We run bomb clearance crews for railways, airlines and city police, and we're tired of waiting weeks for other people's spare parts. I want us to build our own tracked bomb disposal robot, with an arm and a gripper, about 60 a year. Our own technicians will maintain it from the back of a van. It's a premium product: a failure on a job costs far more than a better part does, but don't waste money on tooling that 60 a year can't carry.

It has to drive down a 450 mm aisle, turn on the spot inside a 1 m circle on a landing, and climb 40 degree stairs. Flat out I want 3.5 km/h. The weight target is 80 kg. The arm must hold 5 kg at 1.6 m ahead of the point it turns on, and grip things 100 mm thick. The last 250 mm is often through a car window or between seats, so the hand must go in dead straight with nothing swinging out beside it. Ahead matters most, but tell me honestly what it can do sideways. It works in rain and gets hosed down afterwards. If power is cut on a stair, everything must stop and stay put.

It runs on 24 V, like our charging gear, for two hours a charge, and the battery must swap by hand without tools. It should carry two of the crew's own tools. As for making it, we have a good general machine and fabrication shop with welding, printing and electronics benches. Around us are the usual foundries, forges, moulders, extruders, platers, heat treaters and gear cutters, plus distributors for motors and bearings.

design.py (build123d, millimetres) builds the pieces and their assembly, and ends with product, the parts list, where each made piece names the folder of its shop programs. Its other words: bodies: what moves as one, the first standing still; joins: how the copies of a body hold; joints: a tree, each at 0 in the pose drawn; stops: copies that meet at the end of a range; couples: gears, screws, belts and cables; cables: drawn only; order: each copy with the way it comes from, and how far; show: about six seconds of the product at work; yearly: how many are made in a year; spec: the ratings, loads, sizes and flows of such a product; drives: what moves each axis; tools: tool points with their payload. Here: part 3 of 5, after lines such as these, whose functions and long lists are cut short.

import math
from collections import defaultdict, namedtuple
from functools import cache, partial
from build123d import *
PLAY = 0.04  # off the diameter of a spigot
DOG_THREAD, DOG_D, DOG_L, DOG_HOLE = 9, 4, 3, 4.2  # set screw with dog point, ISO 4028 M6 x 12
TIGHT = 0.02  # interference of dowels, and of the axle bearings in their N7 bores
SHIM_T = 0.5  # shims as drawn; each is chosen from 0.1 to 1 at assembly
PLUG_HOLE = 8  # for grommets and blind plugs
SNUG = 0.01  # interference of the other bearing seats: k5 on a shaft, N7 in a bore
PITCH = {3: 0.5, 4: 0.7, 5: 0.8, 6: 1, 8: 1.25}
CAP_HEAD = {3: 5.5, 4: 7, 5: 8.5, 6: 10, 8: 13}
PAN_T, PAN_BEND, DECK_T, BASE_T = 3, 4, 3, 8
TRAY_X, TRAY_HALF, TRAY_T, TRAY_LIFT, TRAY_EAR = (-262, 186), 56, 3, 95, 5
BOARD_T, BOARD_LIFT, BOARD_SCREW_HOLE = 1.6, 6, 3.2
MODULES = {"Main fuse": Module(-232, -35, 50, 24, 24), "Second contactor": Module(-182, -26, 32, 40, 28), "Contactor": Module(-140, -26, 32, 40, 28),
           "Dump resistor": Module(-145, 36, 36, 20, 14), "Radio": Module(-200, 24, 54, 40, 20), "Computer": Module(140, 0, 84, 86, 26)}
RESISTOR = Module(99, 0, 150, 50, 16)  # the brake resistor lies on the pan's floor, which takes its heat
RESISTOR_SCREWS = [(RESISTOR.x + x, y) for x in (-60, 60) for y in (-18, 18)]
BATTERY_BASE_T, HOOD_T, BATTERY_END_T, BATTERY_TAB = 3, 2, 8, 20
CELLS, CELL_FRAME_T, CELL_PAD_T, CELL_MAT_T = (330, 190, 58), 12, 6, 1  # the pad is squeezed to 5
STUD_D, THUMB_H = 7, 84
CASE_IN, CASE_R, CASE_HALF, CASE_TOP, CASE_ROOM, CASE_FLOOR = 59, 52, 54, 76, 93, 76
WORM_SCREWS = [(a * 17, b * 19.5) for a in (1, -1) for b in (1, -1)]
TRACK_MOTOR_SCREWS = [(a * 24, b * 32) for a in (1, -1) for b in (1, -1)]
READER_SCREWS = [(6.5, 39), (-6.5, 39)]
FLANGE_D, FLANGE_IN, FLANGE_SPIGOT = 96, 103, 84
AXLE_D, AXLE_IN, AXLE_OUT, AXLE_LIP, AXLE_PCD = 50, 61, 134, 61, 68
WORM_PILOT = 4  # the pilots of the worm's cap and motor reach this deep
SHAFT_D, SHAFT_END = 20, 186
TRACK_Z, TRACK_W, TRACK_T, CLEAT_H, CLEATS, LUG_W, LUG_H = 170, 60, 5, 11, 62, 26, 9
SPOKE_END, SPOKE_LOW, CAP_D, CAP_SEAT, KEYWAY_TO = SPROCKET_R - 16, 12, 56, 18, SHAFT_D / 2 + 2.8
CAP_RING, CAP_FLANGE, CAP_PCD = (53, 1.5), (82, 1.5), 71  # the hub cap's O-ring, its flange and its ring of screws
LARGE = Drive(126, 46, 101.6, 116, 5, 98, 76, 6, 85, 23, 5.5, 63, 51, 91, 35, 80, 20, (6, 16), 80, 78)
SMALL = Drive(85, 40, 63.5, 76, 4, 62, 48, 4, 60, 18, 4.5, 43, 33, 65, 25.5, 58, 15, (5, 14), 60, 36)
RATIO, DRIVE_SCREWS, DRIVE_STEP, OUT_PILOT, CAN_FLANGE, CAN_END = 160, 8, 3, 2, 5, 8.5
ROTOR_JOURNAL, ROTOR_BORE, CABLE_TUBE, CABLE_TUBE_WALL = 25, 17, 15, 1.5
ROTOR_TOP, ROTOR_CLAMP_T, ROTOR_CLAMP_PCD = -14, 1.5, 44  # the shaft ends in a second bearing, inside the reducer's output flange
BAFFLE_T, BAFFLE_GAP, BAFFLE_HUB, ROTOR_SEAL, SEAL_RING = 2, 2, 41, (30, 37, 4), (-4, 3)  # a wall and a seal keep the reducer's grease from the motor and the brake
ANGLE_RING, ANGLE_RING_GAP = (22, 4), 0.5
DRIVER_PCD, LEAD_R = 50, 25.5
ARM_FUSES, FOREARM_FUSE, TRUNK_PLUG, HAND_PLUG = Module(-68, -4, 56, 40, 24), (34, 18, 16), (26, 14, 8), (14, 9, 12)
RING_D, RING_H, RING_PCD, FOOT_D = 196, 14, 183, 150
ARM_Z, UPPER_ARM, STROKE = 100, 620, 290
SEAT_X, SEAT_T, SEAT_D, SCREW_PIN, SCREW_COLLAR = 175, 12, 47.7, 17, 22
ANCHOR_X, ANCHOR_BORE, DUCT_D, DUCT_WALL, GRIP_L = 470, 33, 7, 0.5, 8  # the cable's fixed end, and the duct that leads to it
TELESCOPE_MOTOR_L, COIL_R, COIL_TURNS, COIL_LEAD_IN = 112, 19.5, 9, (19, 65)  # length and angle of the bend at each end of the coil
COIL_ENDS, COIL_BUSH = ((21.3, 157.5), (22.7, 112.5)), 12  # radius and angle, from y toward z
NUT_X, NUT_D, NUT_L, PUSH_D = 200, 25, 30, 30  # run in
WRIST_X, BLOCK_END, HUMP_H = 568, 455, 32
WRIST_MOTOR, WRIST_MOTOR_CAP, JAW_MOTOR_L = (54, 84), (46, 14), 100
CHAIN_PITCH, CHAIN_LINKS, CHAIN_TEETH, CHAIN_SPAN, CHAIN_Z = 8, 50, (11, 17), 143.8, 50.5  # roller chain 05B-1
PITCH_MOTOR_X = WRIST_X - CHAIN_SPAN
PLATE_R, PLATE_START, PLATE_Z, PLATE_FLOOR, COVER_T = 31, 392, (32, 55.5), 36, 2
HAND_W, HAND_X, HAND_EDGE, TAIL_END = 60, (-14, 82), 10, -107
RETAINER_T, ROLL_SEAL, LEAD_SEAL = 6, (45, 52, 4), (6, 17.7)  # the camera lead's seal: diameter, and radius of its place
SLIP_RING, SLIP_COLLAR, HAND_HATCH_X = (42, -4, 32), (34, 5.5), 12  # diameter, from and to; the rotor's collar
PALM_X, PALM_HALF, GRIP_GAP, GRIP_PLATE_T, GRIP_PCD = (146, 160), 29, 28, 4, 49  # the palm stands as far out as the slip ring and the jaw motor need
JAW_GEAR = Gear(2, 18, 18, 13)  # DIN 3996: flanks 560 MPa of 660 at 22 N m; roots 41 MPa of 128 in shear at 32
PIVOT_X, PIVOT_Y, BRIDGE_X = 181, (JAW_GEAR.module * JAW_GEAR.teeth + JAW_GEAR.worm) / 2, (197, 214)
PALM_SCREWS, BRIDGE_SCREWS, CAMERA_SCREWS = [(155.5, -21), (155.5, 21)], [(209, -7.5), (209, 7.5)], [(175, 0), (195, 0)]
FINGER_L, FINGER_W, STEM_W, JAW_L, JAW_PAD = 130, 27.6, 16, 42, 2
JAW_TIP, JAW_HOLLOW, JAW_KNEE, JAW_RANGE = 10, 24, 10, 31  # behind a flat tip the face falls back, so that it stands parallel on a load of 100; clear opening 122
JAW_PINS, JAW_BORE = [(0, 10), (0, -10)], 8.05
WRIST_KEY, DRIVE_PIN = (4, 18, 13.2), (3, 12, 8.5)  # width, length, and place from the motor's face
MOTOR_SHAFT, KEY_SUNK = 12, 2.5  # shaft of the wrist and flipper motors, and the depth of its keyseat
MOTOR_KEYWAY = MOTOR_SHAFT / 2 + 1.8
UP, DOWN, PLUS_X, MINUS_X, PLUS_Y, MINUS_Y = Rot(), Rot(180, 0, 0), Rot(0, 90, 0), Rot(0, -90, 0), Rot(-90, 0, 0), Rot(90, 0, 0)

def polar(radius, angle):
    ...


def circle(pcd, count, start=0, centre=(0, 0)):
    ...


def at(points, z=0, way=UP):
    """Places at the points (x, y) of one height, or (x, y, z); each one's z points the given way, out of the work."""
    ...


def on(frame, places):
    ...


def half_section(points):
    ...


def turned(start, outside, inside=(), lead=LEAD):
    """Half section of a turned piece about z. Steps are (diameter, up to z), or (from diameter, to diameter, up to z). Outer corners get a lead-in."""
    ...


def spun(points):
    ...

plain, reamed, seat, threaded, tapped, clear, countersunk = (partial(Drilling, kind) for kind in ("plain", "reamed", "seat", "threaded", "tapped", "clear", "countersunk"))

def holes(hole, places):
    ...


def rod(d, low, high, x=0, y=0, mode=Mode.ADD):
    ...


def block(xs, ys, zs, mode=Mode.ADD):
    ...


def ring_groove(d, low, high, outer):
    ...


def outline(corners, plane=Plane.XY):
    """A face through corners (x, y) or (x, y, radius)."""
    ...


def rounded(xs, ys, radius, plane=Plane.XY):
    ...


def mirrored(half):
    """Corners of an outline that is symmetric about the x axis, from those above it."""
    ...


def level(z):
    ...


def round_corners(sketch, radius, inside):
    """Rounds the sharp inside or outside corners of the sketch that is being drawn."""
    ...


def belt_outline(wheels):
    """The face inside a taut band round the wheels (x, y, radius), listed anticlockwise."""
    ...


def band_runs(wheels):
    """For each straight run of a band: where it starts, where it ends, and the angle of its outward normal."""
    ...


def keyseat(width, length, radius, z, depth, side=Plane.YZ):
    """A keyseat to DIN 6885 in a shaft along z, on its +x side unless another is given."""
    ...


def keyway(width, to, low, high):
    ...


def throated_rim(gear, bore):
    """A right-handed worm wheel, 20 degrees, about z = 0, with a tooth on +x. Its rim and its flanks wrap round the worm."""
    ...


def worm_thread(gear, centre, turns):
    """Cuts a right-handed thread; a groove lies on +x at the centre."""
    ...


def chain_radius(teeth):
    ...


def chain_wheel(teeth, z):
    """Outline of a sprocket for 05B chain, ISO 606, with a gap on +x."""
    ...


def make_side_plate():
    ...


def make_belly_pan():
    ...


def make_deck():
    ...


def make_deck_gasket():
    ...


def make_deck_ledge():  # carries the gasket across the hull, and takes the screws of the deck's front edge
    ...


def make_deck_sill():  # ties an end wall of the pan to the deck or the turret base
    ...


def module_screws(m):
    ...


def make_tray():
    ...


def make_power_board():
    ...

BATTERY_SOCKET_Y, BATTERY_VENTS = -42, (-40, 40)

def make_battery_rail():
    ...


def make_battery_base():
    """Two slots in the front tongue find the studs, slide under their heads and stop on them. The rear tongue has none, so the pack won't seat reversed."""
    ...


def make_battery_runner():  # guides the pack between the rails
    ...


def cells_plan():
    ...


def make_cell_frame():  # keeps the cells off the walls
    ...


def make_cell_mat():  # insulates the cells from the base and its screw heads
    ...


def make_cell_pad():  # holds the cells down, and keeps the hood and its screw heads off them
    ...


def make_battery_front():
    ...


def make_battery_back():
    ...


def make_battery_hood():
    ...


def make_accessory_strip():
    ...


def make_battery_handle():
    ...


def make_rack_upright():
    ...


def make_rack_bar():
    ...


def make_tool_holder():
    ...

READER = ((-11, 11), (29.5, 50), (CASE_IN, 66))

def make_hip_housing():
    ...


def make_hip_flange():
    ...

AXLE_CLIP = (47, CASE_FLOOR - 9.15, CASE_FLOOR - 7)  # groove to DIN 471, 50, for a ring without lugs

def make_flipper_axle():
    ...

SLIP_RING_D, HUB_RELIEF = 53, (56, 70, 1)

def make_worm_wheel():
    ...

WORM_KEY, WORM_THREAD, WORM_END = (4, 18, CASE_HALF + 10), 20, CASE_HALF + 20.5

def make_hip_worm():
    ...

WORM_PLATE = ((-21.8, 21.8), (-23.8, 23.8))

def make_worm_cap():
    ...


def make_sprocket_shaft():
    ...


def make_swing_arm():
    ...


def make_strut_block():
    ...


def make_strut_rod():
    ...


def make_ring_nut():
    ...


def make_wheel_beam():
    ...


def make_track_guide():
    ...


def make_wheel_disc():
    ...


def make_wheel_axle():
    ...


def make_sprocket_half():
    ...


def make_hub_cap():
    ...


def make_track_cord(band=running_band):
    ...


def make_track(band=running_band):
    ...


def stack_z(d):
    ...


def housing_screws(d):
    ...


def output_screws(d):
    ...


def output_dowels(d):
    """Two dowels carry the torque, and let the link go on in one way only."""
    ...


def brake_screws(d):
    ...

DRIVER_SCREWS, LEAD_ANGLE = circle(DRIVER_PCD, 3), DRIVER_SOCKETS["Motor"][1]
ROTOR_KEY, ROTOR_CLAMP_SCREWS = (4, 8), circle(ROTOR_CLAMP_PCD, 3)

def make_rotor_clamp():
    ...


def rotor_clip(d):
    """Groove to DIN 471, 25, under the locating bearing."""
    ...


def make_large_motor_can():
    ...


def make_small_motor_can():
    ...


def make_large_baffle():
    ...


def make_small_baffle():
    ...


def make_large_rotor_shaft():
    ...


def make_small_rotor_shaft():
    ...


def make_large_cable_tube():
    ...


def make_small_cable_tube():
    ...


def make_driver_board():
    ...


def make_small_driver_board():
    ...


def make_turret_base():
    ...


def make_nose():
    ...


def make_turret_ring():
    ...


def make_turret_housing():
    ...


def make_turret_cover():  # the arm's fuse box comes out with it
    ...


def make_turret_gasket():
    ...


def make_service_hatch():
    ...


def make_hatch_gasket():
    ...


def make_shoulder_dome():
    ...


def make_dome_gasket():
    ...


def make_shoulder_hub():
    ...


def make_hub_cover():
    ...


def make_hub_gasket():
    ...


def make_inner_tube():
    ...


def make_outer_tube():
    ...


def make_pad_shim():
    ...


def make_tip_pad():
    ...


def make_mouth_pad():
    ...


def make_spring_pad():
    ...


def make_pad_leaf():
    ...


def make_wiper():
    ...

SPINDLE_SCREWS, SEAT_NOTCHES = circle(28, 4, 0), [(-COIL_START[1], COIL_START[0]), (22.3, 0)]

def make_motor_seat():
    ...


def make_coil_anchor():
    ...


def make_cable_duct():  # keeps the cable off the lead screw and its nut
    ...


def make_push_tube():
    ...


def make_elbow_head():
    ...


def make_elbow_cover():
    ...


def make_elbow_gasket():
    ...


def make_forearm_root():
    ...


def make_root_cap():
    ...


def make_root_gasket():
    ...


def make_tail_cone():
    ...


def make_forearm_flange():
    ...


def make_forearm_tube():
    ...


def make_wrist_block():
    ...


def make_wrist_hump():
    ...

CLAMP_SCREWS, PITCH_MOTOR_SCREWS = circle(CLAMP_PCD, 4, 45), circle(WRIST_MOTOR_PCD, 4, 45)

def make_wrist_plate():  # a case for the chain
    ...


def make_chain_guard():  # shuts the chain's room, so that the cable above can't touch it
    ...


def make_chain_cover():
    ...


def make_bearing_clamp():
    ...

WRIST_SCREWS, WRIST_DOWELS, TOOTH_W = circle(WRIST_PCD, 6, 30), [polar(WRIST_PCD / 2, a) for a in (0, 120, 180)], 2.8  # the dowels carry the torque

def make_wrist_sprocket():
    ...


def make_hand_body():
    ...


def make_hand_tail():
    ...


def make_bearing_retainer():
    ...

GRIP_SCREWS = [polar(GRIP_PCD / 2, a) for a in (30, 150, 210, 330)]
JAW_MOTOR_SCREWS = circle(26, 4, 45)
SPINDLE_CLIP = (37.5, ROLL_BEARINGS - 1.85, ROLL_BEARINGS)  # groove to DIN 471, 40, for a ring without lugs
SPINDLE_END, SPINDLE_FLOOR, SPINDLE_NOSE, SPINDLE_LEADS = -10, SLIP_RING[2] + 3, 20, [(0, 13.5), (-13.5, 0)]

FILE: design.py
def make_roll_spindle():
    with BuildPart() as spindle:
        revolve(turned(SPINDLE_END, [(SPINDLE_NOSE, SLIP_RING[2]), (40 + SNUG, HAND_X[1]), (ROLL_SEAL[0], PALM_X[0] - 5), (2 * PALM_HALF, PALM_X[0])],
                       [(0, SPINDLE_FLOOR), (35, HAND_X[1] + 10), (39, PALM_X[0])]), Axis.Z)
        holes(seat(MOTOR_SHAFT, SPINDLE_FLOOR - SPINDLE_END), at([(0, 0)], SPINDLE_END, DOWN))
        keyway(WRIST_KEY[0], MOTOR_KEYWAY, SPINDLE_END, SPINDLE_FLOOR)
        ring_groove(*SPINDLE_CLIP, 42)
        holes(threaded(3, 5), at(GRIP_SCREWS, PALM_X[0]))
        holes(plain(4.5, 3), at(SPINDLE_LEADS, SPINDLE_FLOOR))  # leads from the slip ring
    return spindle.part


def make_palm():
    frame, half = Pos(PALM_X[0], 0, 0) * PLUS_X, GRIP_GAP / 2
    with BuildPart() as palm:
        add(Solid.make_cylinder(PALM_HALF, 4).moved(frame))
        add(Solid.make_cylinder(PALM_HALF, PALM_X[1] - PALM_X[0]).moved(frame) & Solid.make_box(200, 200, GRIP_GAP, Plane((0, -100, -half))))
        holes(clear(3, 4), on(frame, at(GRIP_SCREWS, 4)))
        holes(seat(20, 2.5), [frame * DOWN])
        holes(plain(15, 14), [frame * DOWN])
        holes(plain(LEAD_SEAL[0], 4), on(frame, at([(-LEAD_SEAL[1], 0)], 4)))  # the camera's lead
        holes(clear(3, 14, 9), on(frame, at(JAW_MOTOR_SCREWS, 14)))
        holes(tapped(4, 9.5), at(PALM_SCREWS, half) + at(PALM_SCREWS, -half, DOWN))
    return palm.part


def make_gripper_plate():
    with BuildPart() as plate:
        extrude(outline(mirrored([(PALM_X[0] + 4.2, PALM_HALF - 1, 2), (PIVOT_X - 10, PIVOT_Y + 13, 12), (PIVOT_X + 12, PIVOT_Y + 13, 12), (BRIDGE_X[1] + 2, 14, 5)])), GRIP_PLATE_T)
        extrude(rounded((PALM_X[0], PALM_X[1]), (-4, 4), 3.5), GRIP_PLATE_T, mode=Mode.SUBTRACT)  # the camera's lead rises here
        holes(reamed(8 - TIGHT, GRIP_PLATE_T), at([(PIVOT_X, PIVOT_Y), (PIVOT_X, -PIVOT_Y)], GRIP_PLATE_T))
        holes(clear(4, GRIP_PLATE_T), at(PALM_SCREWS, GRIP_PLATE_T))
        holes(clear(4, GRIP_PLATE_T), at(BRIDGE_SCREWS, GRIP_PLATE_T))
        holes(threaded(3, GRIP_PLATE_T), at(CAMERA_SCREWS, GRIP_PLATE_T))
    return plate.part


def make_worm_bridge():
    half = GRIP_GAP / 2
    with BuildPart() as bridge:
        block(BRIDGE_X, (0.5 - half, half - 0.5), (-half, half))
        holes(seat(22 - SNUG, 7), at([(BRIDGE_X[0], 0, 0)], way=MINUS_X))  # bearing 708, for the 2.4 kN that a 200 N grip puts on the worm
        holes(plain(16, 8), at([(BRIDGE_X[0], 0, 0)], way=MINUS_X))
        holes(tapped(4, 9.5), at(BRIDGE_SCREWS, half) + at(BRIDGE_SCREWS, -half, DOWN))
    return bridge.part


JAW_NECK, JAW_JOURNAL, JAW_SLOT = 12.8, 8 + SNUG, DRIVE_PIN[0] + 0.1
JAW_SLOT_END = PALM_X[0] + DRIVE_PIN[2] + JAW_SLOT / 2


def jaw_worm_blank():
    tip = JAW_GEAR.worm + 2 * JAW_GEAR.module
    return turned(PALM_X[0] + 5, [(JAW_NECK, PIVOT_X - 10), (tip, PIVOT_X + 10), (12, BRIDGE_X[0]), (JAW_JOURNAL, BRIDGE_X[0] + 7)], [(8, PALM_X[0] + 23), (0, BRIDGE_X[0] + 7)], 0.4)


def make_jaw_worm():
    with BuildPart() as worm:
        revolve(jaw_worm_blank(), Axis.Z)
        worm_thread(JAW_GEAR, PIVOT_X, 2)
        block((-JAW_NECK, JAW_NECK), (-JAW_SLOT / 2, JAW_SLOT / 2), (PALM_X[0], JAW_SLOT_END), Mode.SUBTRACT)  # the motor's cross pin drives it here, and takes none of the grip's thrust
    return worm.part


JAW_PHASE = -90 / JAW_GEAR.teeth  # a quarter of a tooth: turned over, the same wheel suits the worm's other side


def make_jaw_wheel():
    half = JAW_GEAR.width / 2
    with BuildPart() as wheel:
        add(throated_rim(JAW_GEAR, JAW_BORE))
        holes(reamed(4.02, 2 * half), on(Rot(0, 0, -JAW_PHASE), at(JAW_PINS, half)))
    return wheel.part


JAW_FACE = JAW_PAD - PIVOT_Y


def jaw_flank(along, out=0):
    """A point of the jaw's hollow face, so far behind the knee and so far off the metal."""
    (x, y), (a, b) = polar(along, 180 - JAW_HOLLOW), polar(out, 270 - JAW_HOLLOW)
    return FINGER_L - JAW_TIP + x + a, JAW_FACE + y + b


PAD_FACE = [(FINGER_L - 1, JAW_FACE), jaw_flank(0), jaw_flank(34)]


def make_finger():
    """The upper finger, shut; the gripper's middle lies at y = -PIVOT_Y."""
    jaw, half, root_end = FINGER_L - JAW_L, FINGER_W / 2, 31
    with BuildPart() as finger:
        with BuildSketch() as side:
            add(outline([(0, 13), (0, -13), (20, -9, 20), (*jaw_flank(68), 30), (*jaw_flank(0), JAW_KNEE), (FINGER_L, JAW_FACE, 1), (FINGER_L, JAW_FACE + 9, 3), (FINGER_L - 8, JAW_FACE + 15, 20), (54, 19, 45)]))
            Circle(15)
            round_corners(side, 5.5, inside=True)
        extrude(amount=half, both=True)
        for s in (1, -1):
            block((root_end, jaw), (-40, 40), (s * STEM_W / 2, s * half), Mode.SUBTRACT)
        extrude(rounded((-30, 24.5), (-JAW_GEAR.width / 2 - 0.1, JAW_GEAR.width / 2 + 0.1), 4.2, Plane.XZ), 30, both=True, mode=Mode.SUBTRACT)
        holes(reamed(JAW_BORE, FINGER_W), at([(0, 0)], half))
        holes(reamed(4 - TIGHT, FINGER_W), at(JAW_PINS, half))
    return finger.part


def make_finger_pad():
    (tip, _), knee, heel = PAD_FACE
    outer_knee = (knee[0] - JAW_PAD * math.tan(math.radians(JAW_HOLLOW / 2)), JAW_FACE - JAW_PAD, JAW_KNEE + JAW_PAD)
    with BuildPart() as pad:  # a strip that is wrapped round the jaw's knee
        extrude(outline([PAD_FACE[0], (*knee, JAW_KNEE), heel, jaw_flank(math.dist(knee, heel), JAW_PAD), outer_knee, (tip, JAW_FACE - JAW_PAD)]), FINGER_W / 2 - 1, both=True)
    return pad.part


# ---------------------------------------------------------------- bought parts, to their catalogue sizes
def hexagon(flats, low, high, mode=Mode.ADD):
    extrude(level(low) * Face(Wire.make_polygon([polar(flats / math.sqrt(3), 60 * k) for k in range(6)])), high - low, dir=(0, 0, 1), mode=mode)


def make_screw(standard, d, length):
    tip = 0.6 * PITCH[d]
    shank = [(d / 2 - tip, -length), (d / 2, tip - length)]
    with BuildPart() as screw:
        if standard == "ISO4762":
            r, top, key = CAP_HEAD[d] / 2, d, {3: 2.5, 4: 3}.get(d, d - 1 - (d > 6))
            add(spun([*shank, (d / 2, 0), (r, 0), (r, 0.9 * d), (0.9 * r, d)]))
        elif standard == "ISO7380":
            r, top, key = {6: 5.25, 8: 7}.get(d, 0.95 * d), 0.55 * d, {3: 2, 4: 2.5}.get(d, d - 2 - (d > 6))
            add(spun([*shank, (d / 2, 0), (r, 0), (r, 0.15 * top), (0.8 * r, 0.6 * top), (0.45 * r, top)]))
        elif standard == "ISO10642":
            top, key = 0, {3: 2, 4: 2.5}.get(d, d - 2 - (d > 6))
            add(spun([*shank, (d / 2, -0.62 * d), (1.12 * d, 0)]))
        else:
            top, key = 0, d / 2
            add(spun([*shank, (d / 2, 0)]))
        hexagon(key, top - 0.44 * d, top, Mode.SUBTRACT)
    return screw.part


def make_ring(bore, d, low, high, lead=0.3):
    with BuildPart() as ring:
        revolve(turned(low, [(d, high)], [(bore, high)] if bore else (), lead), Axis.Z)
    return ring.part


def make_inner_ring(bore, d, width):
    return make_ring(bore, bore + 0.32 * (d - bore), 0, width)


def make_outer_ring(bore, d, width, flange=0):
    """With its seals and the balls between them."""
    seals, race = bore + 0.32 * (d - bore) + 0.5, bore + 0.68 * (d - bore)
    with BuildPart() as ring:
        revolve(turned(0, [(d, width - 1.5), (d + 3, width)] if flange else [(d, width)], [(race, 0.4), (seals, width - 0.4), (race, width)], 0.3), Axis.Z)
    return ring.part


def make_shaft_seal(bore, d, width):
    r, room = bore / 2, (d - bore) / 2
    case = [(0.93, 0), (1, 0.1), (1, 0.9), (0.93, 1), (0.76, 1), (0.72, 0.95), (0.72, 0.28)]
    lip = [(0.3, 0.28), (0.25, 0.42), (0.36, 0.56), (0.36, 0.88), (0.23, 0.95), (0, 0.72), (0.205, 0.28), (0.22, 0)]
    with BuildPart() as seal:
        revolve(half_section([(r + a * room, b * width) for a, b in case + lip]), Axis.Z)
    return seal.part


def make_circlip(groove, width, thick):
    with BuildPart() as clip:
        rod(groove + 2 * width, 0, thick)
        rod(groove, 0, thick, mode=Mode.SUBTRACT)
        block((0, groove), (-3, 3), (0, thick), Mode.SUBTRACT)
    return clip.part


def make_key(width, length):
    with BuildPart() as key:
        with BuildSketch(Plane.YZ):
            SlotOverall(length, width, rotation=90)
        extrude(amount=width)
    return key.part


def make_o_ring(bore, cord):
    with BuildPart() as ring:
        Torus((bore + cord) / 2, cord / 2)
    return ring.part


def make_shoulder_screw():
    with BuildPart() as screw:
        revolve(turned(-7, [(5, 0), (STUD_D, BATTERY_BASE_T + 0.2), (11, BATTERY_BASE_T + 2.9)], lead=0.6), Axis.Z)
        block((-6, 6), (-0.6, 0.6), (BATTERY_BASE_T + 1.6, BATTERY_BASE_T + 3), Mode.SUBTRACT)
    return screw.part


def make_tipped_screw(d, thread_length, tip, tip_length):
    with BuildPart() as screw:
        revolve(turned(-thread_length - tip_length, [(tip, -thread_length), (d, 0)], lead=0.3), Axis.Z)
        hexagon(d / 2, -0.6 * d, 0, Mode.SUBTRACT)
    return screw.part


def make_standoff(d, flats, length, stud):
    with BuildPart() as post:
        hexagon(flats, 0, length)
        if stud:
            rod(d, -stud, 0)
            rod(d, 1, length, mode=Mode.SUBTRACT)
        else:
            rod(d, 0, length, mode=Mode.SUBTRACT)
    return post.part


def make_knurled_screw(d, length, head, collar, height):
    with BuildPart() as screw:
        revolve(turned(-length, [(d, 0), (2 * d, collar), (head, height)]), Axis.Z)
        holes(plain(1.6, height - collar), at(circle(head, 20), height))
    return screw.part


def make_panel_device(front, deep, wall):
    """A device for a 22 mm hole. front: its steps outside the panel."""
    with BuildPart() as body:
        revolve(turned(-deep, [(19.5, -wall - 9), (22, 0), *front]), Axis.Z)
    return body.part


def make_panel_nut():
    with BuildPart() as nut:
        hexagon(26, -4, 0)
        rod(22, -4, 0, mode=Mode.SUBTRACT)
    return nut.part


def make_stop_button():  # its head, like the main switch's lever, is drawn in one with its body
    with BuildPart() as button:
        add(make_panel_device([(29.5, 11), (22, 20), (40, 33), (40, 30, 39)], 47, PAN_T))
    return button.part


def make_main_switch():
    with BuildPart() as switch:
        add(make_panel_device([(30, 8), (24, 12)], 40, PAN_T))
        block((-3, 3), (-13, 13), (12, 24))
    return switch.part


def make_panel_camera():
    with BuildPart() as camera:
        add(make_panel_device([(28, 6)], 26, PAN_T))
        add(spun([(9, 6), (7, 4)]), mode=Mode.SUBTRACT)
    return camera.part


def make_vent():
    with BuildPart() as vent:  # its membrane and burst disc are not drawn
        add(make_panel_device([(28, 8)], 13, PAN_T))
        rod(16, -13, 6.5, mode=Mode.SUBTRACT)
        with Locations((0, 0, 4)), PolarLocations(0, 3):
            Box(30, 7, 5, mode=Mode.SUBTRACT)
    return vent.part


def make_socket():
    with BuildPart() as socket:
        add(make_panel_device([(28, 3), (20, 10)], 16, PAN_T))
        rod(16, 2, 10, mode=Mode.SUBTRACT)
    return socket.part


def make_plug():
    with BuildPart() as plug:
        revolve(turned(3, [(26, 18), (22, 28)], [(20, 10), (0, 28)]), Axis.Z)
    return plug.part


def make_grommet(bore):
    with BuildPart() as grommet:
        revolve(turned(-DECK_T - 1.5, [(11, -DECK_T), (PLUG_HOLE, 0), (11, 1.5)], [(bore, 1.5)], 0.4), Axis.Z)
    return grommet.part


def make_aerial():
    with BuildPart() as aerial:
        add(spun([(2.5, -12), (2.5, 0), (7, 0), (7, 48), (4.5, 70), (2, 78), (1.5, 520), (3, 522), (3, 532)]))
    return aerial.part


SOCKET_DEPTH = 3


def module_sockets(m):
    return [(k + 0.5) * m.width / (m.width // 20) - m.width / 2 for k in range(m.width // 20)]


def make_module(m):
    with BuildPart() as case:
        extrude(rounded((-m.length / 2, m.length / 2), (-m.width / 2, m.width / 2), 3), m.height)
        extrude(rounded((-6, 6), (-m.width / 2 - 9, m.width / 2 + 9), 3), 2)
        holes(clear(3, 2), at(module_screws(m), 2))
        with Locations(*[(s * m.length / 2, y, m.height / 2) for s in (1, -1) for y in module_sockets(m)]):
            Box(2 * SOCKET_DEPTH, 12, 9, mode=Mode.SUBTRACT)
    return case.part

def make_brake_resistor():
    x, half, side = RESISTOR.x, RESISTOR.length / 2, RESISTOR.width / 2
    with BuildPart() as case:
        extrude(outline([(-side, 0), (side, 0), (side, RESISTOR.height, 3), (-side, RESISTOR.height, 3)], Plane.YZ.offset(x)), half, both=True)
        holes(plain(4, 9), at(RESISTOR_SCREWS, 0, DOWN))
    return case.part


def make_line_plug(length, width, height):  # both halves, mated, with a lead's way in at each end
    with BuildPart() as plug:
        extrude(rounded((-length / 2, length / 2), (-width / 2, width / 2), 1.5), height)
        with Locations(*[(s * length / 2, 0, height / 2) for s in (1, -1)]):
            Box(2 * SOCKET_DEPTH, width - 4, height - 2, mode=Mode.SUBTRACT)
    return plug.part


def make_cells():
    with BuildPart() as pack:
        extrude(cells_plan(), CELLS[2])
        block((-CELLS[0] / 2, 26 - CELLS[0] / 2), (-CELLS[1] / 2, BATTERY_SOCKET_Y + 20), (0, CELLS[2]), Mode.SUBTRACT)  # its leads leave here
    return pack.part


def make_slip_clutch():
    with BuildPart() as ring:
        revolve(turned(CASE_FLOOR + 1, [(SLIP_RING_D + 0.04, FLANGE_IN - 1)], [(AXLE_D - 0.04, FLANGE_IN - 1)], 0.4), Axis.Z)
    return ring.part


def make_encoder_reader():
    with BuildPart() as reader:
        block(READER[0], (READER[1][0] + 1.5, READER[1][1]), (READER[2][0] + 0.5, READER[2][1]))
        block(READER[0], READER[1], (AXLE_IN, READER[2][1]))
        holes(clear(3, 6.5, 3.5), at(READER_SCREWS, READER[2][0] + 0.5, DOWN))
    return reader.part


def make_flipper_motor():
    with BuildPart() as motor:
        revolve(turned(-WORM_PILOT, [(32 - PLAY, 0), (42, 66), (40, 68), (42, 132), (38, 146)], [(26, 0), (19.4, 22), (0, 146)]), Axis.Z)
        extrude(rounded(*WORM_PLATE, 4), 5)
        rod(19.4, 0, 6, mode=Mode.SUBTRACT)
        holes(clear(4, 5), at(WORM_SCREWS, 5))
    return motor.part


def make_hollow_output(bore, d, low, high, key):
    with BuildPart() as sleeve:
        add(make_ring(bore, d, low, high))
        keyway(key, bore / 2 + 0.45 * key, low, high)
    return sleeve.part


TRACK_MOTOR_Z, TRACK_MOTOR_L = 30, 200


def make_track_motor():
    with BuildPart() as motor:
        rod(56, 3, CASE_IN - 6)
        add(Solid.revolve(turned(0, [(50, 84), (48, 86), (52, 164), (50, TRACK_MOTOR_L)]), 360, Axis.Z).moved(Pos(0, 0, TRACK_MOTOR_Z) * MINUS_X))
        extrude(rounded((-31, 31), (-38, 38), 6, level(CASE_IN - 6)), 6)
        rod(AXLE_LIP - PLAY, CASE_IN, CASE_IN + 1.5)
        rod(28.4, 12, CASE_IN + 2, mode=Mode.SUBTRACT)
        holes(clear(5, 6), at(TRACK_MOTOR_SCREWS, CASE_IN - 6, DOWN))
    return motor.part


def make_gearmotor(d, gear, length, boss, screws, size):
    """A planetary gearmotor; its face lies on z = 0 and the shaft points up."""
    with BuildPart() as motor:
        revolve(turned(-length, [(d - 3, 12 - length), (d - 0.4, -gear - 1), (d - 2, -gear), (d, 0), (boss - PLAY, 2)], [(0, -14), (boss / 2 + 4, -10), (boss / 2 + 0.2, 2)]), Axis.Z)
        holes(plain(size, 2 * size), at(screws))
    return motor.part


def make_wrist_actuator():
    """Its face lies on z = 0 and the shaft points up. The rear cap holds its encoder and driver."""
    (d, length), (cap_d, cap_l) = WRIST_MOTOR, WRIST_MOTOR_CAP
    with BuildPart() as motor:
        revolve(turned(-length, [(cap_d, cap_l - length), (d - 0.4, -31), (d - 2, -30), (d, 0), (25 - PLAY, 2)], [(0, -14), (16.5, -10), (12.7, 2)]), Axis.Z)
        holes(plain(4, 8), at(PITCH_MOTOR_SCREWS))
    return motor.part


SLIP_SOCKET = Pos(0, 3 - SLIP_RING[0] / 2, HAND_HATCH_X) * MINUS_Y
SLIP_LOCK = Pos(0, -SLIP_COLLAR[0] / 2, SLIP_RING[2] - SLIP_COLLAR[1] / 2) * MINUS_Y


def make_slip_ring_stator():
    (d, low, high), (length, width, _) = SLIP_RING, HAND_PLUG
    with BuildPart() as stator:
        add(make_ring(30.4, d, low, high - SLIP_COLLAR[1] - 0.2))
        block((d / 2 - 2, d), (-2.1, 2.1), (low, high), Mode.SUBTRACT)
        extrude(SLIP_SOCKET * rounded((-length / 2 - 0.05, length / 2 + 0.05), (-width / 2 - 0.05, width / 2 + 0.05), 1.5), 4, mode=Mode.SUBTRACT)
    return stator.part


def make_slip_ring_rotor():
    _, low, high = SLIP_RING
    with BuildPart() as rotor:
        revolve(turned(low, [(30, high - SLIP_COLLAR[1]), (SLIP_COLLAR[0], high)], [(SPINDLE_NOSE + 0.05, high)], 0.3), Axis.Z)
        holes(plain(3, 8), [SLIP_LOCK])
    return rotor.part


def make_keyed_shaft():
    with BuildPart() as shaft:  # the reducer's output holds it in the actuator
        revolve(turned(-13.8, [(16, -10.2), (12.5, 2), (MOTOR_SHAFT - PLAY / 2, 28.5)]), Axis.Z)
        keyseat(*WRIST_KEY[:2], MOTOR_SHAFT / 2, WRIST_KEY[2], KEY_SUNK)
    return shaft.part


def make_pinned_shaft():
    with BuildPart() as shaft:
        revolve(turned(-13.8, [(10, 2), (8 - PLAY / 2, 22)]), Axis.Z)
        holes(plain(DRIVE_PIN[0] + 0.03, 10), at([(5, 0, DRIVE_PIN[2])], way=PLUS_X))
    return shaft.part


SCREW_END = NUT_X + STROKE + NUT_L - SEAT_X  # from the motor's face


def make_lead_screw():
    with BuildPart() as screw:  # Tr16 x 4 with a stop collar at each end; the thread is not drawn
        revolve(turned(4, [(10 - PLAY / 2, SCREW_COLLAR), (24, NUT_X - SEAT_X), (16, SCREW_END), (22, SCREW_END + 4)]), Axis.Z)
        holes(plain(4, 20), at([(10, 0, SCREW_PIN)], way=PLUS_X))
    return screw.part


def make_screw_coupling():
    with BuildPart() as shaft:
        revolve(turned(-13.8, [(10, 2.2), (18, SCREW_COLLAR)], [(0, 3.5), (10, SCREW_COLLAR)]), Axis.Z)
        holes(plain(4 - TIGHT, 20), at([(10, 0, SCREW_PIN)], way=PLUS_X))
    return shaft.part


def make_lead_nut():
    with BuildPart() as nut:
        revolve(turned(0, [(PUSH_D, 4), (NUT_D - 0.1, NUT_L)], [(16.2, NUT_L)]), Axis.Z)
        holes(plain(3, 5), [Rot(0, 0, a) * Pos(NUT_D / 2, 0, 18) * PLUS_X for a in (90, 270)])
    return nut.part


def make_reducer_housing(d):
    with BuildPart() as case:  # circular spline and the outer ring of the crossed roller bearing
        revolve(turned(-d.length, [(d.od, -DRIVE_STEP)], [(d.motor + 6, 2.2 - d.length), (d.teeth + 0.4, -18.6), (d.out + 0.4, -DRIVE_STEP)]), Axis.Z)
        holes(clear(d.screw, d.length, reducer_sunk(d) - DRIVE_STEP), at(housing_screws(d), -DRIVE_STEP))
    return case.part


def reducer_sunk(d):
    return {5: 11, 4: 8}[d.screw]


def make_reducer_output(d):
    with BuildPart() as output:  # output flange and flexspline, with the seat of the input's bearing 6805
        revolve(turned(3 - d.length, [(d.teeth, -19), (d.out - PLAY, 0)], [(d.teeth - 1.6, ROTOR_TOP - 7), (37 - SNUG, ROTOR_TOP), (33, ROTOR_TOP + 1), (CABLE_TUBE + 0.05, 0)], 0.4), Axis.Z)
        holes(plain(d.dowel[0] - TIGHT, d.dowel[1] / 2), at(output_dowels(d)))
        holes(plain(d.out_screw, 2 * d.out_screw + 1), at(output_screws(d)))
    return output.part


def make_wave_generator(d):
    with BuildPart() as wave:
        revolve(turned(3 - d.length, [(d.teeth - 2, 13 - d.length), (36, 16 - d.length)], [(ROTOR_JOURNAL, 16 - d.length)]), Axis.Z)
        keyway(ROTOR_KEY[0], ROTOR_JOURNAL / 2 + 1.8, -d.length, 0)
    return wave.part


def make_stator(d):
    low, top = stack_z(d), stack_z(d) + d.stack
    with BuildPart() as stator:
        revolve(turned(low - d.coil, [(d.motor - 4, low), (d.motor, top), (d.motor - 4, top + d.coil)], [(d.gap + 2.6, low), (d.gap, top), (d.gap + 2.6, top + d.coil)], 0.3), Axis.Z)
        for z in (low - d.coil, top + d.coil):
            with Locations((0, 0, z)), PolarLocations((d.motor + d.gap) / 4, 12):
                Box((d.motor - d.gap) / 2, 1, 1.5 * d.coil, mode=Mode.SUBTRACT)
    return stator.part


def make_rotor(d):
    return make_ring(d.bore, d.gap - 1.2, stack_z(d) - 2, stack_z(d) + d.stack + 2)


BRAKE_GRIP = 11  # under its screws' heads


def brake_disc(d):
    return round(0.72 * d.brake)


def make_brake_body(d):
    with BuildPart() as brake:
        revolve(turned(-d.brake_h, [(d.brake, 0)], [(34, -5.2), (brake_disc(d) + 1, -2.3), (34, 0)]), Axis.Z)
        holes(clear(3, d.brake_h, d.brake_h - BRAKE_GRIP), at(brake_screws(d), -d.brake_h, DOWN))
        holes(plain(3, 7), at(DRIVER_SCREWS, -d.brake_h, DOWN))
        for inner, top in ((brake_disc(d) / 2 + 1.5, 0), (LEAD_R - 3, -6.5)):  # a notch for the motor's leads
            extrude(Rot(0, 0, LEAD_ANGLE) * rounded((inner, d.brake), (-3.2, 3.2), 3, level(top)), -d.brake_h, mode=Mode.SUBTRACT)
    return brake.part


def make_brake_disc(d):
    with BuildPart() as disc:
        revolve(turned(-12, [(33, -5), (brake_disc(d), -2.5), (33, -1)], [(ROTOR_JOURNAL, -1)], 0.3), Axis.Z)
        keyway(ROTOR_KEY[0], ROTOR_JOURNAL / 2 + 1.8, -12, 0)
    return disc.part


def make_motor_sprocket():
    with BuildPart() as sprocket:
        extrude(chain_wheel(CHAIN_TEETH[0], CHAIN_Z - TOOTH_W / 2), TOOTH_W, dir=(0, 0, 1))
        rod(20, PLATE_FLOOR + 0.5, CHAIN_Z)
        rod(MOTOR_SHAFT, 0, PLATE_Z[1], mode=Mode.SUBTRACT)
        keyway(WRIST_KEY[0], MOTOR_KEYWAY, 0, PLATE_Z[1])
    return sprocket.part


def chain_wheels(grow=0):
    return [(PITCH_MOTOR_X, 0, chain_radius(CHAIN_TEETH[0]) + grow), (WRIST_X, 0, chain_radius(CHAIN_TEETH[1]) + grow)]


def chain_pins():
    """The pins step by one pitch, anticlockwise from where the chain leaves the motor's sprocket."""
    (leave, reach, normal), (back, _, other) = band_runs(chain_wheels())
    run, wrap, pins = (reach - leave).length / CHAIN_PITCH, (other - normal) % 360 / 360 * CHAIN_TEETH[1], []
    for k in range(CHAIN_LINKS):
        if k < run:
            pins.append(leave + (reach - leave) * (k / run))
        elif k < run + wrap:
            pins.append(Vector(WRIST_X, 0) + Vector(*polar(chain_radius(CHAIN_TEETH[1]), normal + (k - run) * 360 / CHAIN_TEETH[1])))
        elif k < 2 * run + wrap:
            pins.append(back + Vector(*polar((k - run - wrap) * CHAIN_PITCH, other + 90)))
        else:
            pins.append(Vector(PITCH_MOTOR_X, 0) + Vector(*polar(chain_radius(CHAIN_TEETH[0]), other + (k - 2 * run - wrap) * 360 / CHAIN_TEETH[0])))
    return pins


def make_chain():  # the plates of each side are drawn as one band
    with BuildPart() as chain:
        with BuildSketch(level(CHAIN_Z + 1.5), level(CHAIN_Z - 3.2)):
            add(belt_outline(chain_wheels(3.3)))
            add(belt_outline(chain_wheels(-3.5)), mode=Mode.SUBTRACT)
        extrude(amount=1.7)
        with Locations(*[(p.X, p.Y, CHAIN_Z) for p in chain_pins()]):
            Cylinder(2.5, 3.2)
            Cylinder(1.15, 8.6)
    return chain.part


def make_gripper_camera():
    (back, _), (front, _) = CAMERA_SCREWS
    with BuildPart() as camera:
        extrude(rounded((back - 7, front + 9), (-16, 16), 4), 24)
        add(spun([(10, 0), (10, 6), (8, 6), (6, 4)]).moved(Pos(front + 9, 0, 13) * PLUS_X))
        holes(clear(3, 24, 18), at(CAMERA_SCREWS, 24))
    return camera.part


def make_reed_switch():
    with BuildPart() as switch:
        block((-10, 10), (-2.5, 2.5), (0, 3))
    return switch.part


# ---------------------------------------------------------------- parts list
BLUE, PALE, OLIVE, DARK, DECK_GREY = "#2338b0 paint", "#bdbcab paint", "#6d695c anodised aluminium", "#2e2e2c anodised aluminium", "#b3aa98 anodised aluminium"
BRIGHT, FRAME_GREY, PALE_PLASTIC, BLACK = "anodised aluminium", "#98927a anodised aluminium", "#bdbcab plastic", "black plastic"
AL6061, AL7075, AL5052, AL6063 = "aluminium 6061-T6", "aluminium 7075-T6", "aluminium 5052-H32", "aluminium 6063-T6"
ALLOY_STEEL, CASE_STEEL, ACETAL = "alloy steel 42CrMo4", "case-hardening steel 16MnCr5", "acetal (POM)"

PIECES, SHAPES = {}, {}


def made(material, finish, *functions, **more):
    for function in functions:
        folder = function.__name__.removeprefix("make_")
        name = folder.replace("_", " ").capitalize()
        PIECES[name], SHAPES[name] = {"folder": folder, "material": material, "finish": finish, **more}, function


def bought(name, sold_as, function, *sizes, **more):
    PIECES[name], SHAPES[name] = {"bought": sold_as, **more}, lambda: function(*sizes)
    return name


def thread(d, start, end, male=False, pitch=None):
    return {"male": male, "d": d, "pitch": pitch or PITCH[d], "from": list(start), "to": list(end)}


def threads(d, points, top, depth):
    return [thread(d, (x, y, top), (x, y, top - depth)) for x, y in points]


made(AL6061, BLUE, make_side_plate, make_turret_base, make_nose)
made(AL5052, BLUE, make_belly_pan, make_turret_cover)
made("aluminium A356", BLUE, make_turret_housing)
made(AL5052, DECK_GREY, make_deck, make_battery_base, make_battery_runner, make_battery_hood, make_tray)
made(AL6061, DECK_GREY, make_deck_ledge, make_deck_sill, make_battery_front, make_battery_back, make_rack_upright, make_rack_bar, make_tool_holder)
made(AL6061, DARK, make_battery_rail, make_accessory_strip, make_finger, make_forearm_flange)
made("stainless steel 304", "stainless steel", make_battery_handle, make_wheel_axle)
made("rubber EPDM", "black rubber", make_deck_gasket, make_dome_gasket, make_turret_gasket, make_hatch_gasket, make_hub_gasket, make_elbow_gasket, make_root_gasket, make_wiper, make_finger_pad, make_cell_mat)
made("rubber NR", "#262624 rubber", make_track)
made("foam", "black foam", make_cell_frame, make_cell_pad)
made("FR4", "green", make_power_board, make_driver_board, make_small_driver_board)
made(AL6061, BRIGHT, make_hip_housing, make_hip_flange, make_worm_cap, make_turret_ring, make_large_motor_can, make_small_motor_can, make_large_cable_tube, make_small_cable_tube)
made(AL6061, BRIGHT, make_large_baffle, make_small_baffle, make_motor_seat, make_coil_anchor, make_cable_duct, make_push_tube)
made(AL7075, BRIGHT, make_large_rotor_shaft, make_small_rotor_shaft, make_strut_rod, make_ring_nut)
made(AL7075, DARK, make_roll_spindle)
made(ALLOY_STEEL, "blackened steel", make_flipper_axle, make_sprocket_shaft, make_wrist_sprocket)
made(CASE_STEEL, "steel", make_hip_worm, make_jaw_worm)
made(AL6061, FRAME_GREY, make_swing_arm, make_strut_block, make_wheel_beam, make_hub_cap, make_palm, make_worm_bridge, make_gripper_plate)
made(AL6061, OLIVE, make_wheel_disc, make_sprocket_half)
made(ACETAL, BLACK, make_track_guide, make_tip_pad, make_mouth_pad, make_spring_pad, make_chain_guard)
made(AL6061, PALE, make_shoulder_hub, make_elbow_head, make_forearm_root, make_wrist_block, make_wrist_plate, make_chain_cover, make_hand_body, make_bearing_retainer)
made(AL5052, PALE, make_hub_cover, make_elbow_cover, make_service_hatch)
made("stainless steel 304", "stainless steel", make_bearing_clamp, make_rotor_clamp, make_pad_shim)
made("stainless spring steel 301", "stainless steel", make_pad_leaf, flexible=True)
made(AL6063, PALE, make_outer_tube, make_forearm_tube)
made(AL6063, "polished aluminium", make_inner_tube)
made("PA12", PALE_PLASTIC, make_shoulder_dome, make_root_cap, make_tail_cone, make_wrist_hump, make_hand_tail)


def screw(kind, d, length, finish="stainless steel"):
    standard = {"Cap": "ISO4762", "Button": "ISO7380", "Countersunk": "ISO10642", "Set": "ISO4026"}[kind]
    return bought(f"{kind} screw M{d}x{length}", f"{standard} M{d}x{length}", make_screw, standard, d, length, finish=finish)


def dowel(d, length):
    return bought(f"Dowel {d}x{length}", f"ISO2338 {d}x{length}", make_ring, 0, d, 0, length, d / 10)


def key(width, length):
    return bought(f"Key {width}x{length}", f"parallel key DIN 6885 A {width} x {width} x {length}", make_key, width, length, material="steel C45", finish="steel")


def bearing(name, sold_as, bore, d, width, grams, flange=0):
    return (bought(f"{name} outer ring", sold_as, make_outer_ring, bore, d, width, flange, material="bearing steel", finish="steel", grams=0.65 * grams),
            bought(f"{name} inner ring", sold_as, make_inner_ring, bore, d, width, material="bearing steel", finish="steel", grams=0.35 * grams))


def seal(name, bore, d, width, grams):
    return bought(name, f"rotary shaft seal {bore} x {d} x {width}, type A, nbr", make_shaft_seal, bore, d, width, material="rubber NBR", finish="black rubber", grams=grams)


def unit(name, sold_as, function, *sizes, grams, material="steel", finish="grey steel", **more):
    return bought(name, sold_as, function, *sizes, material=material, finish=finish, grams=grams, **more)


AXLE_BEARING = bearing("Axle bearing", "thin section bearing 50 x 65 x 7, radial, 6.1 kN", 50, 65, 7, 52)
SHAFT_BEARING = bearing("Shaft bearing", "deep groove ball bearing 6004-2RS, 20 x 42 x 12", 20, 42, 12, 69)
THRUST_BEARING = bearing("Worm bearing", "angular contact ball bearing 7201 B, 12 x 32 x 10", 12, 32, 10, 36)
WHEEL_BEARING = bearing("Wheel bearing", "flanged ball bearing F6001-2RS, 12 x 28 x 8", 12, 28, 8, 24, flange=1)
ROTOR_BEARING = bearing("Rotor bearing", "deep groove ball bearing 6805-2RS, 25 x 37 x 7", 25, 37, 7, 22)
PITCH_BEARING = bearing("Wrist bearing", "sealed crossed roller bearing 25 x 41 x 8, 3.8 kN", 25, 41, 8, 50)
ROLL_BEARING = bearing("Roll bearing", "thin section bearing 40 x 52 x 7, radial, sealed, 3.4 kN", 40, 52, 7, 33)
JAW_BEARING = bearing("Jaw bearing", "angular contact ball bearing 708 AC, 8 x 22 x 7, sealed", 8, 22, 7, 12)
PINION_BEARING = bearing("Pinion bearing", "deep groove ball bearing 6801-2RS, 12 x 21 x 5", 12, 21, 5, 6)
seal("Roll seal", *ROLL_SEAL, 4), seal("Rotor seal", *ROTOR_SEAL, 2), seal("Axle seal", 55, 68, 8, 18), seal("Shaft seal", 25, 35, 7, 7), seal("Turret seal", FOOT_D, FOOT_D + 20, 8, 60)

unit("Track cord", "endless aramid cord ply 52 x 1.2, 1655 long, 40 cords, 45 kN, dipped to bond with rubber", make_track_cord, grams=110, material="aramid cord", finish="#b89a3c fabric")
WHEEL_BRONZE = {"material": "aluminium bronze CuAl10Fe5Ni5", "finish": "bronze"}
unit("Worm wheel", "throated worm wheel, module 3, 28 teeth, for a single-start worm of 24, aluminium bronze, bored to order", make_worm_wheel, grams=555, **WHEEL_BRONZE)
unit("Jaw wheel", "throated worm wheel, module 2, 18 teeth, for a single-start worm of 18, aluminium bronze, bored to order", make_jaw_wheel, grams=95, **WHEEL_BRONZE)
SOLD = "brushless planetary gear motor 42 mm, 24 V 100 W, 53 to 1, 10.5 N m at 70 rpm, 15 peak, with spring brake, encoder and CAN driver"
unit("Flipper motor", SOLD, make_flipper_motor, grams=760, finish="black paint")
unit("Flipper motor output", SOLD, make_hollow_output, MOTOR_SHAFT, 19, 0.2, 21.8, WORM_KEY[0], grams=28)
SOLD = "brushless right-angle planetary and bevel gear motor 24 V 200 W, 40 to 1, 17 N m at 90 rpm, with spring brake, encoder and CAN driver"
unit("Track motor", SOLD, make_track_motor, grams=1400, finish="black paint")
unit("Track motor output", SOLD, make_hollow_output, 16, 28, 12.2, AXLE_IN - 0.5, 5, grams=150)
SOLD = "brushless strain wave actuator 54 x 84, size 14, 100 to 1, 24 V 30 W, 12 N m at 15 rpm, 18 peak, sealed, with spring brake, absolute multiturn encoder and CAN driver"
unit("Wrist motor", SOLD, make_wrist_actuator, grams=600, finish="black paint", threads=threads(4, PITCH_MOTOR_SCREWS, 0, 8))
unit("Wrist motor shaft", SOLD, make_keyed_shaft, grams=25)
SOLD = "brushless planetary gear motor 32 x 100, 24 V 20 W, 246 to 1, 4.5 N m at 21 rpm, sealed, with spring brake, absolute multiturn encoder and CAN driver"
unit("Jaw motor", SOLD, make_gearmotor, 32, 43, JAW_MOTOR_L, 20, JAW_MOTOR_SCREWS, 3, grams=340, finish="black paint", threads=threads(3, JAW_MOTOR_SCREWS, 0, 6))
unit("Jaw motor shaft", SOLD, make_pinned_shaft, grams=15)
SOLD = "brushless planetary gear motor 36 mm, 24 V 120 W, 2.1 N m at 450 rpm, 3.3 peak, with thrust bearings for 2 kN, encoder and CAN driver"
unit("Telescope motor", SOLD, make_gearmotor, 36, 40, TELESCOPE_MOTOR_L, 20, SPINDLE_SCREWS, 3, grams=540, finish="black paint", threads=threads(3, SPINDLE_SCREWS, 0, 6))
unit("Telescope motor shaft", SOLD, make_screw_coupling, grams=35)
SOLD = "lead screw set Tr16 x 4, self-locking, with machined end, stop collars and bronze nut"
unit("Lead screw", SOLD, make_lead_screw, grams=410, finish="steel")
unit("Lead nut", SOLD, make_lead_nut, grams=85, material="bronze", finish="bronze", threads=[thread(3, (0, s * NUT_D / 2, 18), (0, s * 8.1, 18)) for s in (1, -1)])
for size, d, reducer, motor, brake, grams in (
        ("Large", LARGE, "40, 160 to 1, 316 N m lasting at low speed (206 at 2000 rpm), 453 peak", "85 x 23, bore 51, 2.4 N m", "2.8 N m, 24 V 12 W", (2000, 1150, 400, 470, 150, 380, 40)),
        ("Small", SMALL, "25, 160 to 1, 75 N m lasting at low speed (47 at 2000 rpm), 123 peak", "60 x 18, bore 33, 0.85 N m", "0.8 N m, 24 V 6 W", (620, 360, 120, 200, 70, 130, 25))):
    SOLD = f"strain wave reducer, flat hollow unit {reducer}, sealed, with crossed roller output bearing"
    unit(f"{size} reducer housing", SOLD, make_reducer_housing, d, grams=grams[0])
    unit(f"{size} reducer output", SOLD, make_reducer_output, d, grams=grams[1], finish="bright steel", threads=threads(d.out_screw, output_screws(d), 0, 2 * d.out_screw + 1))
    unit(f"{size} wave generator", SOLD, make_wave_generator, d, grams=grams[2], finish="bright steel")
    SOLD = f"frameless torque motor {motor}, Hall sensors, run on 24 V"
    unit(f"{size} stator", SOLD, make_stator, d, grams=grams[3], finish="copper")
    unit(f"{size} rotor", SOLD, make_rotor, d, grams=grams[4], finish="nickel")
    SOLD = f"slim spring-applied holding brake {brake}, hollow, bore 25, {d.brake} x {d.brake_h}"
    unit(f"{size} brake", SOLD, make_brake_body, d, grams=grams[5], threads=threads(3, DRIVER_SCREWS, -d.brake_h, -7))
    unit(f"{size} brake disc", SOLD, make_brake_disc, d, grams=grams[6])
unit("Output encoder ring", "two-pole ring magnet 22 x 15 x 4, magnetised across its diameter", make_ring, CABLE_TUBE + 0.05, ANGLE_RING[0], 0, ANGLE_RING[1], grams=6, material="neodymium", finish="nickel")
unit("Flipper encoder ring", "magnetic encoder ring 58, bore 50, two tracks, absolute", make_ring, AXLE_D + 0.04, 58, AXLE_IN + 0.6, AXLE_IN + 4.6, grams=18, finish="black")
unit("Flipper encoder reader", "magnetic encoder reader, absolute 18 bit, 5 V", make_encoder_reader, grams=8, material="PBT", finish=BLACK)
unit("Slip clutch", "tolerance ring 50 x 25, torque limiter, slips at 350 N m", make_slip_clutch, grams=16, material="spring steel")
unit("Axle circlip", "external spiral circlip without lugs, for a shaft of 50, 5 x 2", make_circlip, AXLE_CLIP[0], 5, 2, grams=10, material="spring steel", finish="blackened steel", flexible=True)
unit("Spindle circlip", "external spiral circlip without lugs, for a shaft of 40, 3.2 x 1.75", make_circlip, SPINDLE_CLIP[0], 3.2, 1.75, grams=6, material="spring steel", finish="blackened steel", flexible=True)
unit("Rotor circlip", "external spiral circlip without lugs, for a shaft of 25, 2.6 x 1.2", make_circlip, rotor_clip(SMALL)[0], 2.6, 1.2, grams=2, material="spring steel", finish="blackened steel", flexible=True)
unit("Worm shim", "shim ring DIN 988 22 x 32 x 0.5", make_ring, 22, 31.9, 0, SHIM_T, 0, grams=1.6, finish="steel")
unit("Seal sleeve", "hardened inner ring IR 20 x 25 x 18", make_ring, SHAFT_D, 25, AXLE_OUT, TRACK_Z - CAP_SEAT, grams=24, finish="steel")
unit("Seal ring", "hardened and ground spacer ring 25 x 30 x 7", make_ring, ROTOR_JOURNAL, ROTOR_SEAL[0], *SEAL_RING, grams=12, finish="steel")
unit("End washer", "large washer DIN 440 M8, 28 x 3", make_ring, 9, 28, 0, 3, grams=13, finish="zinc steel")
unit("Tension knob", "knurled knob screw M6 x 10, red", make_knurled_screw, 6, 10, 22, 1, 7.5, grams=8, finish="#b3201a plastic", threads=[thread(6, (0, 0, 0), (0, 0, -10), True)])
unit("Thumb screw", "knurled thumb screw M5 x 10, long reach, 84 high", make_knurled_screw, 5, 10, 20, THUMB_H - 10, THUMB_H, grams=26, material="aluminium, stainless stud", finish=DARK, threads=[thread(5, (0, 0, 0), (0, 0, -10), True)])
unit("Battery stud", "slotted pan head screw with shoulder DIN 923 M5 x 3", make_shoulder_screw, grams=4, finish="stainless steel", threads=[thread(5, (0, 0, 0), (0, 0, -7), True)])
unit("Dog screw", "set screw with dog point ISO 4028 M6 x 12", make_tipped_screw, 6, DOG_THREAD, DOG_D, DOG_L, grams=1.7, finish="stainless steel", threads=[thread(6, (0, 0, 0), (0, 0, -DOG_THREAD), True)])
unit("Lock screw", "brass-tipped grub screw, M4, 6 long", make_tipped_screw, 4, 5.1, 1.9, 0.9, grams=0.4, finish="stainless steel", threads=[thread(4, (0, 0, 0), (0, 0, -5.1), True)])  # screw and tip in one
unit("Tray post", "hexagon standoff M4 x 95, female both ends", make_standoff, 4, 7, TRAY_LIFT, 0, grams=9, material="aluminium", finish="aluminium", threads=threads(4, [(0, 0)], TRAY_LIFT, TRAY_LIFT))
unit("Board post", "hexagon standoff M3 x 6, male and female", make_standoff, 3, 5.5, BOARD_LIFT, 6, grams=1.5, material="brass", finish="nickel", threads=[thread(3, (0, 0, 0), (0, 0, -6), True), thread(3, (0, 0, BOARD_LIFT), (0, 0, 1))])
PANEL_THREAD = [thread(22, (0, 0, 0), (0, 0, -PAN_T - 9), True, 1.5)]
unit("Panel nut", "panel nut M22 x 1.5", make_panel_nut, grams=4, material="brass", finish="nickel", threads=[thread(22, (0, 0, 0), (0, 0, -4), pitch=1.5)])
unit("Stop button", "emergency stop button 22 mm, 40 mm head, twist release, 2 NC, 24 V 6 A", make_stop_button, grams=60, material="PA6", finish="red plastic", threads=PANEL_THREAD)
unit("Main switch", "battery isolator switch 22 mm, 24 V 75 A", make_main_switch, grams=70, material="PA6", finish=BLACK, threads=PANEL_THREAD)
unit("Camera", "colour camera 22 mm, 12 V 2 W, IP67", make_panel_camera, grams=45, material="aluminium", finish=DARK, threads=PANEL_THREAD)
unit("Lamp", "LED lamp 22 mm, 12 V 3 W, IP67", make_panel_camera, grams=30, material="aluminium", finish="aluminium", threads=PANEL_THREAD)
unit("Power socket", "circular connector 22 mm, keyed, 2 poles 60 A and 2 signal poles, IP67", make_socket, grams=35, material="brass", finish="nickel", threads=PANEL_THREAD + [thread(20, (0, 0, 10), (0, 0, 3), True, 1)])
unit("Data socket", "circular connector 22 mm for the optical fibre, with cap, IP67", make_socket, grams=35, material="brass", finish="nickel", threads=PANEL_THREAD)
unit("Battery vent", "battery vent M22 x 1.5, IP67, with a breathing membrane and a disc that opens 200 mm2 at 0.1 bar", make_vent, grams=8, material="PA6", finish=BLACK, threads=PANEL_THREAD)
unit("Power plug", "circular plug, keyed, with coupling nut M20 x 1, 2 poles 60 A and 2 signal poles", make_plug, grams=45, material="PA6", finish=BLACK, threads=[thread(20, (0, 0, 3), (0, 0, 10), pitch=1)])
unit("Grommet", "rubber grommet for an 8 mm hole in 3 mm sheet, bore 3", make_grommet, 3.2, grams=1, material="rubber EPDM", finish="black rubber")
unit("Blind plug", "blind rubber grommet for an 8 mm hole in 3 mm sheet", make_grommet, 0, grams=1, material="rubber EPDM", finish="black rubber")
unit("Lead seal", "single wire seal for a 6 mm hole and a 3 mm lead", make_ring, 3, LEAD_SEAL[0] + 0.6, 0, 4, grams=0.1, material="silicone", finish="black rubber")
for name, hole in (("Coil grip", DUCT_D), ("Coil bush", COIL_BUSH)):
    unit(name, f"rubber cable grip for a {hole} mm hole and a 5 mm cable, 8 long", make_ring, 5, hole + 0.4, -GRIP_L, 0, grams=1, material="rubber NBR", finish="black rubber")
unit("Aerial", "whip aerial 530 on a spring foot, M5 stud", make_aerial, grams=60, finish=BLACK, threads=[thread(5, (0, 0, 0), (0, 0, -12), True)])
unit("Cells", "lithium-ion battery 7S 25.2 V 35 Ah, with protection board, 80 A fuse and thermistor", make_cells, grams=5200, material="cells in shrink film", finish="#3a6fb0 plastic")
for name, sold_as, grams in (("Computer", "embedded computer with CAN, video inputs and tilt sensor, 12 V 12 W", 260), ("Radio", "data and video radio, 12 V 8 W", 120),
                             ("Contactor", "sealed changeover contactor 24 V 80 A with an auxiliary contact, coil 24 V 3 W", 90),
                             ("Second contactor", "sealed contactor 24 V 80 A, one closing contact, coil 24 V 3 W", 70), ("Dump resistor", "housed power resistor 0.47 ohm 25 W, 250 J pulse", 25),
                             ("Main fuse", "fuse holder with a MIDI fuse 60 A and a blade fuse 5 A", 50)):
    unit(name, sold_as, make_module, MODULES[name], grams=grams, material="aluminium" if grams > 200 else "PBT", finish=BLACK)
unit("Brake resistor", "housed brake resistor 2.2 ohm 200 W, 450 W for a minute, 150 x 50 x 16, with thermal cut-out", make_brake_resistor, grams=240, material="aluminium", finish="aluminium",
     threads=threads(4, RESISTOR_SCREWS, 0, -9))
unit("Arm fuse box", "fuse box with a keyed inlet socket 25 A and three keyed outlets, mini blade fuses 15 A", make_module, ARM_FUSES, grams=55, material="PBT", finish=BLACK)
unit("Forearm fuse box", "fuse holder with two keyed sockets and a mini blade fuse 10 A", make_line_plug, *FOREARM_FUSE, grams=12, material="PBT", finish=BLACK)
unit("Trunk plug", "keyed line plug and socket, 2 poles 15 A and 6 signal poles", make_line_plug, *TRUNK_PLUG, grams=6, material="PA6", finish=BLACK)
unit("Hand plug", "keyed miniature plug, 2 poles 10 A and 6 signal poles", make_line_plug, *HAND_PLUG, grams=1, material="PA6", finish=BLACK)
unit("Gripper camera", "colour camera with LED ring, 12 V 3 W, IP67", make_gripper_camera, grams=55, material="aluminium", finish=FRAME_GREY)
SOLD = "slip ring 42 x 36, through bore 20, 2 ways 10 A and 6 signal ways, with a keyed socket"
unit("Slip ring stator", SOLD, make_slip_ring_stator, grams=45, material="PBT", finish=BLACK)
unit("Slip ring rotor", SOLD, make_slip_ring_rotor, grams=35, material="PBT", finish="brass", threads=[thread(3, SLIP_LOCK.position, (SLIP_LOCK * Pos(0, 0, -7)).position)])
unit("Motor sprocket", "sprocket 05B-1, 11 teeth, bore 12 with keyway", make_motor_sprocket, grams=28, finish="steel")
unit("Chain", "roller chain, 8 mm pitch to ISO 606, 50 links, closed by a connecting link", make_chain, grams=72)
unit("End switch", "reed switch 20 x 5 x 3, 24 V 0.5 A", make_reed_switch, grams=2, material="PBT", finish=BLACK)
bought("Cap seal", "ORING 53x1.5", make_o_ring, *CAP_RING, material="rubber NBR", finish="black rubber")
bought("Pad insert", "INSERT M3x4", make_ring, 3, 4, -4, 0, 0)
bought("Switch magnet", "MAGNET 6x3", make_ring, 0, 6, 0, 3, 0)

# ---------------------------------------------------------------- where everything goes, and in which order
PLACES, BODIES, JOINS, JOINTS, COUPLES, DRIVES = defaultdict(list), defaultdict(list, hull=[]), [], [], [], []


def point(frame, *xyz):
    return [round(v, 3) for v in (frame * Pos(*xyz)).position]


def direction(frame, xyz=(0, 0, 1)):
    return [round(v, 6) for v in (frame * Pos(*xyz)).position - frame.position]

class Bench:
    """A group that is built up step by step. Places and ways are given in its frame."""

    def __init__(self, name, frame, body):
        self.name, self.frame, self.body, self.steps = name, frame, body, []

    def copy(self, piece, place, body=None):
        PLACES[piece].append(self.frame * place)
        BODIES[body or self.body].append(name := f"{piece}-{len(PLACES[piece])}")
        return name

    def step(self, names, way, travel, then=None, **how):
        self.steps.append({"put": list(names), **(self.moves(way, travel, then) if self.steps and "in_place" not in how else {}), **how})

    def moves(self, way, travel, then):
        """One straight move outward, and then perhaps a second one, (way, travel)."""
        if then:
            return {"path": [[round(length * v, 3) for v in direction(self.frame * w)] for w, length in ((way, travel), then)]}
        return {"from": direction(self.frame * way), "travel": travel}

    def put(self, piece, place=UP, way=UP, travel=120, body=None, join=None, **how):
        name = self.copy(piece, place, body)
        self.step([name], way, travel, **how)
        if join:
            JOINS.append([name, *join])
        return name

    def put_unit(self, pieces, bodies, place=UP, way=UP, travel=120):
        names = [self.copy(piece, place, body) for piece, body in zip(pieces, bodies)]
        self.step(names, way, travel)
        return names

    def put_bearing(self, rings, place, way, housing, shaft_body, body=None):
        outer, inner = self.put_unit(rings, (body, shaft_body), place, way)
        JOINS.append([outer, housing, "press"])
        return inner

    def fasten(self, piece, places, body=None, travel=70, then=None):
        """Screws and pins go in along their own axes; those that point the same way make one step."""
        ways, names = defaultdict(list), []
        for place in places:
            names.append(self.copy(piece, place, body))
            ways[tuple(round(v, 3) for v in direction(place))].append((names[-1], place))
        for same in ways.values():
            self.step([name for name, _ in same], same[0][1], travel, then)
        return names

    def fit(self, group, way=UP, travel=200, then=None, **how):
        self.steps.append({"group": group.name, "steps": group.steps})
        first = not any("put" in step for step in self.steps)
        self.steps.append({"put": ["@" + group.name], **({} if first else self.moves(way, travel, then)), **how})


def hinge(name, fixed, moves, frame, span=None):
    JOINTS.append({"name": name, "type": "hinge", "on": fixed, "moves": moves, "at": point(frame, 0, 0, 0), "axis": direction(frame), **({"range": list(span)} if span else {})})


def drive(joint, by, rated, peak, speed, brake=True, **more):
    DRIVES.append({"joint": joint, "by": list(by), "rated": rated, "peak": peak, "speed": speed, "brake": brake, **more})
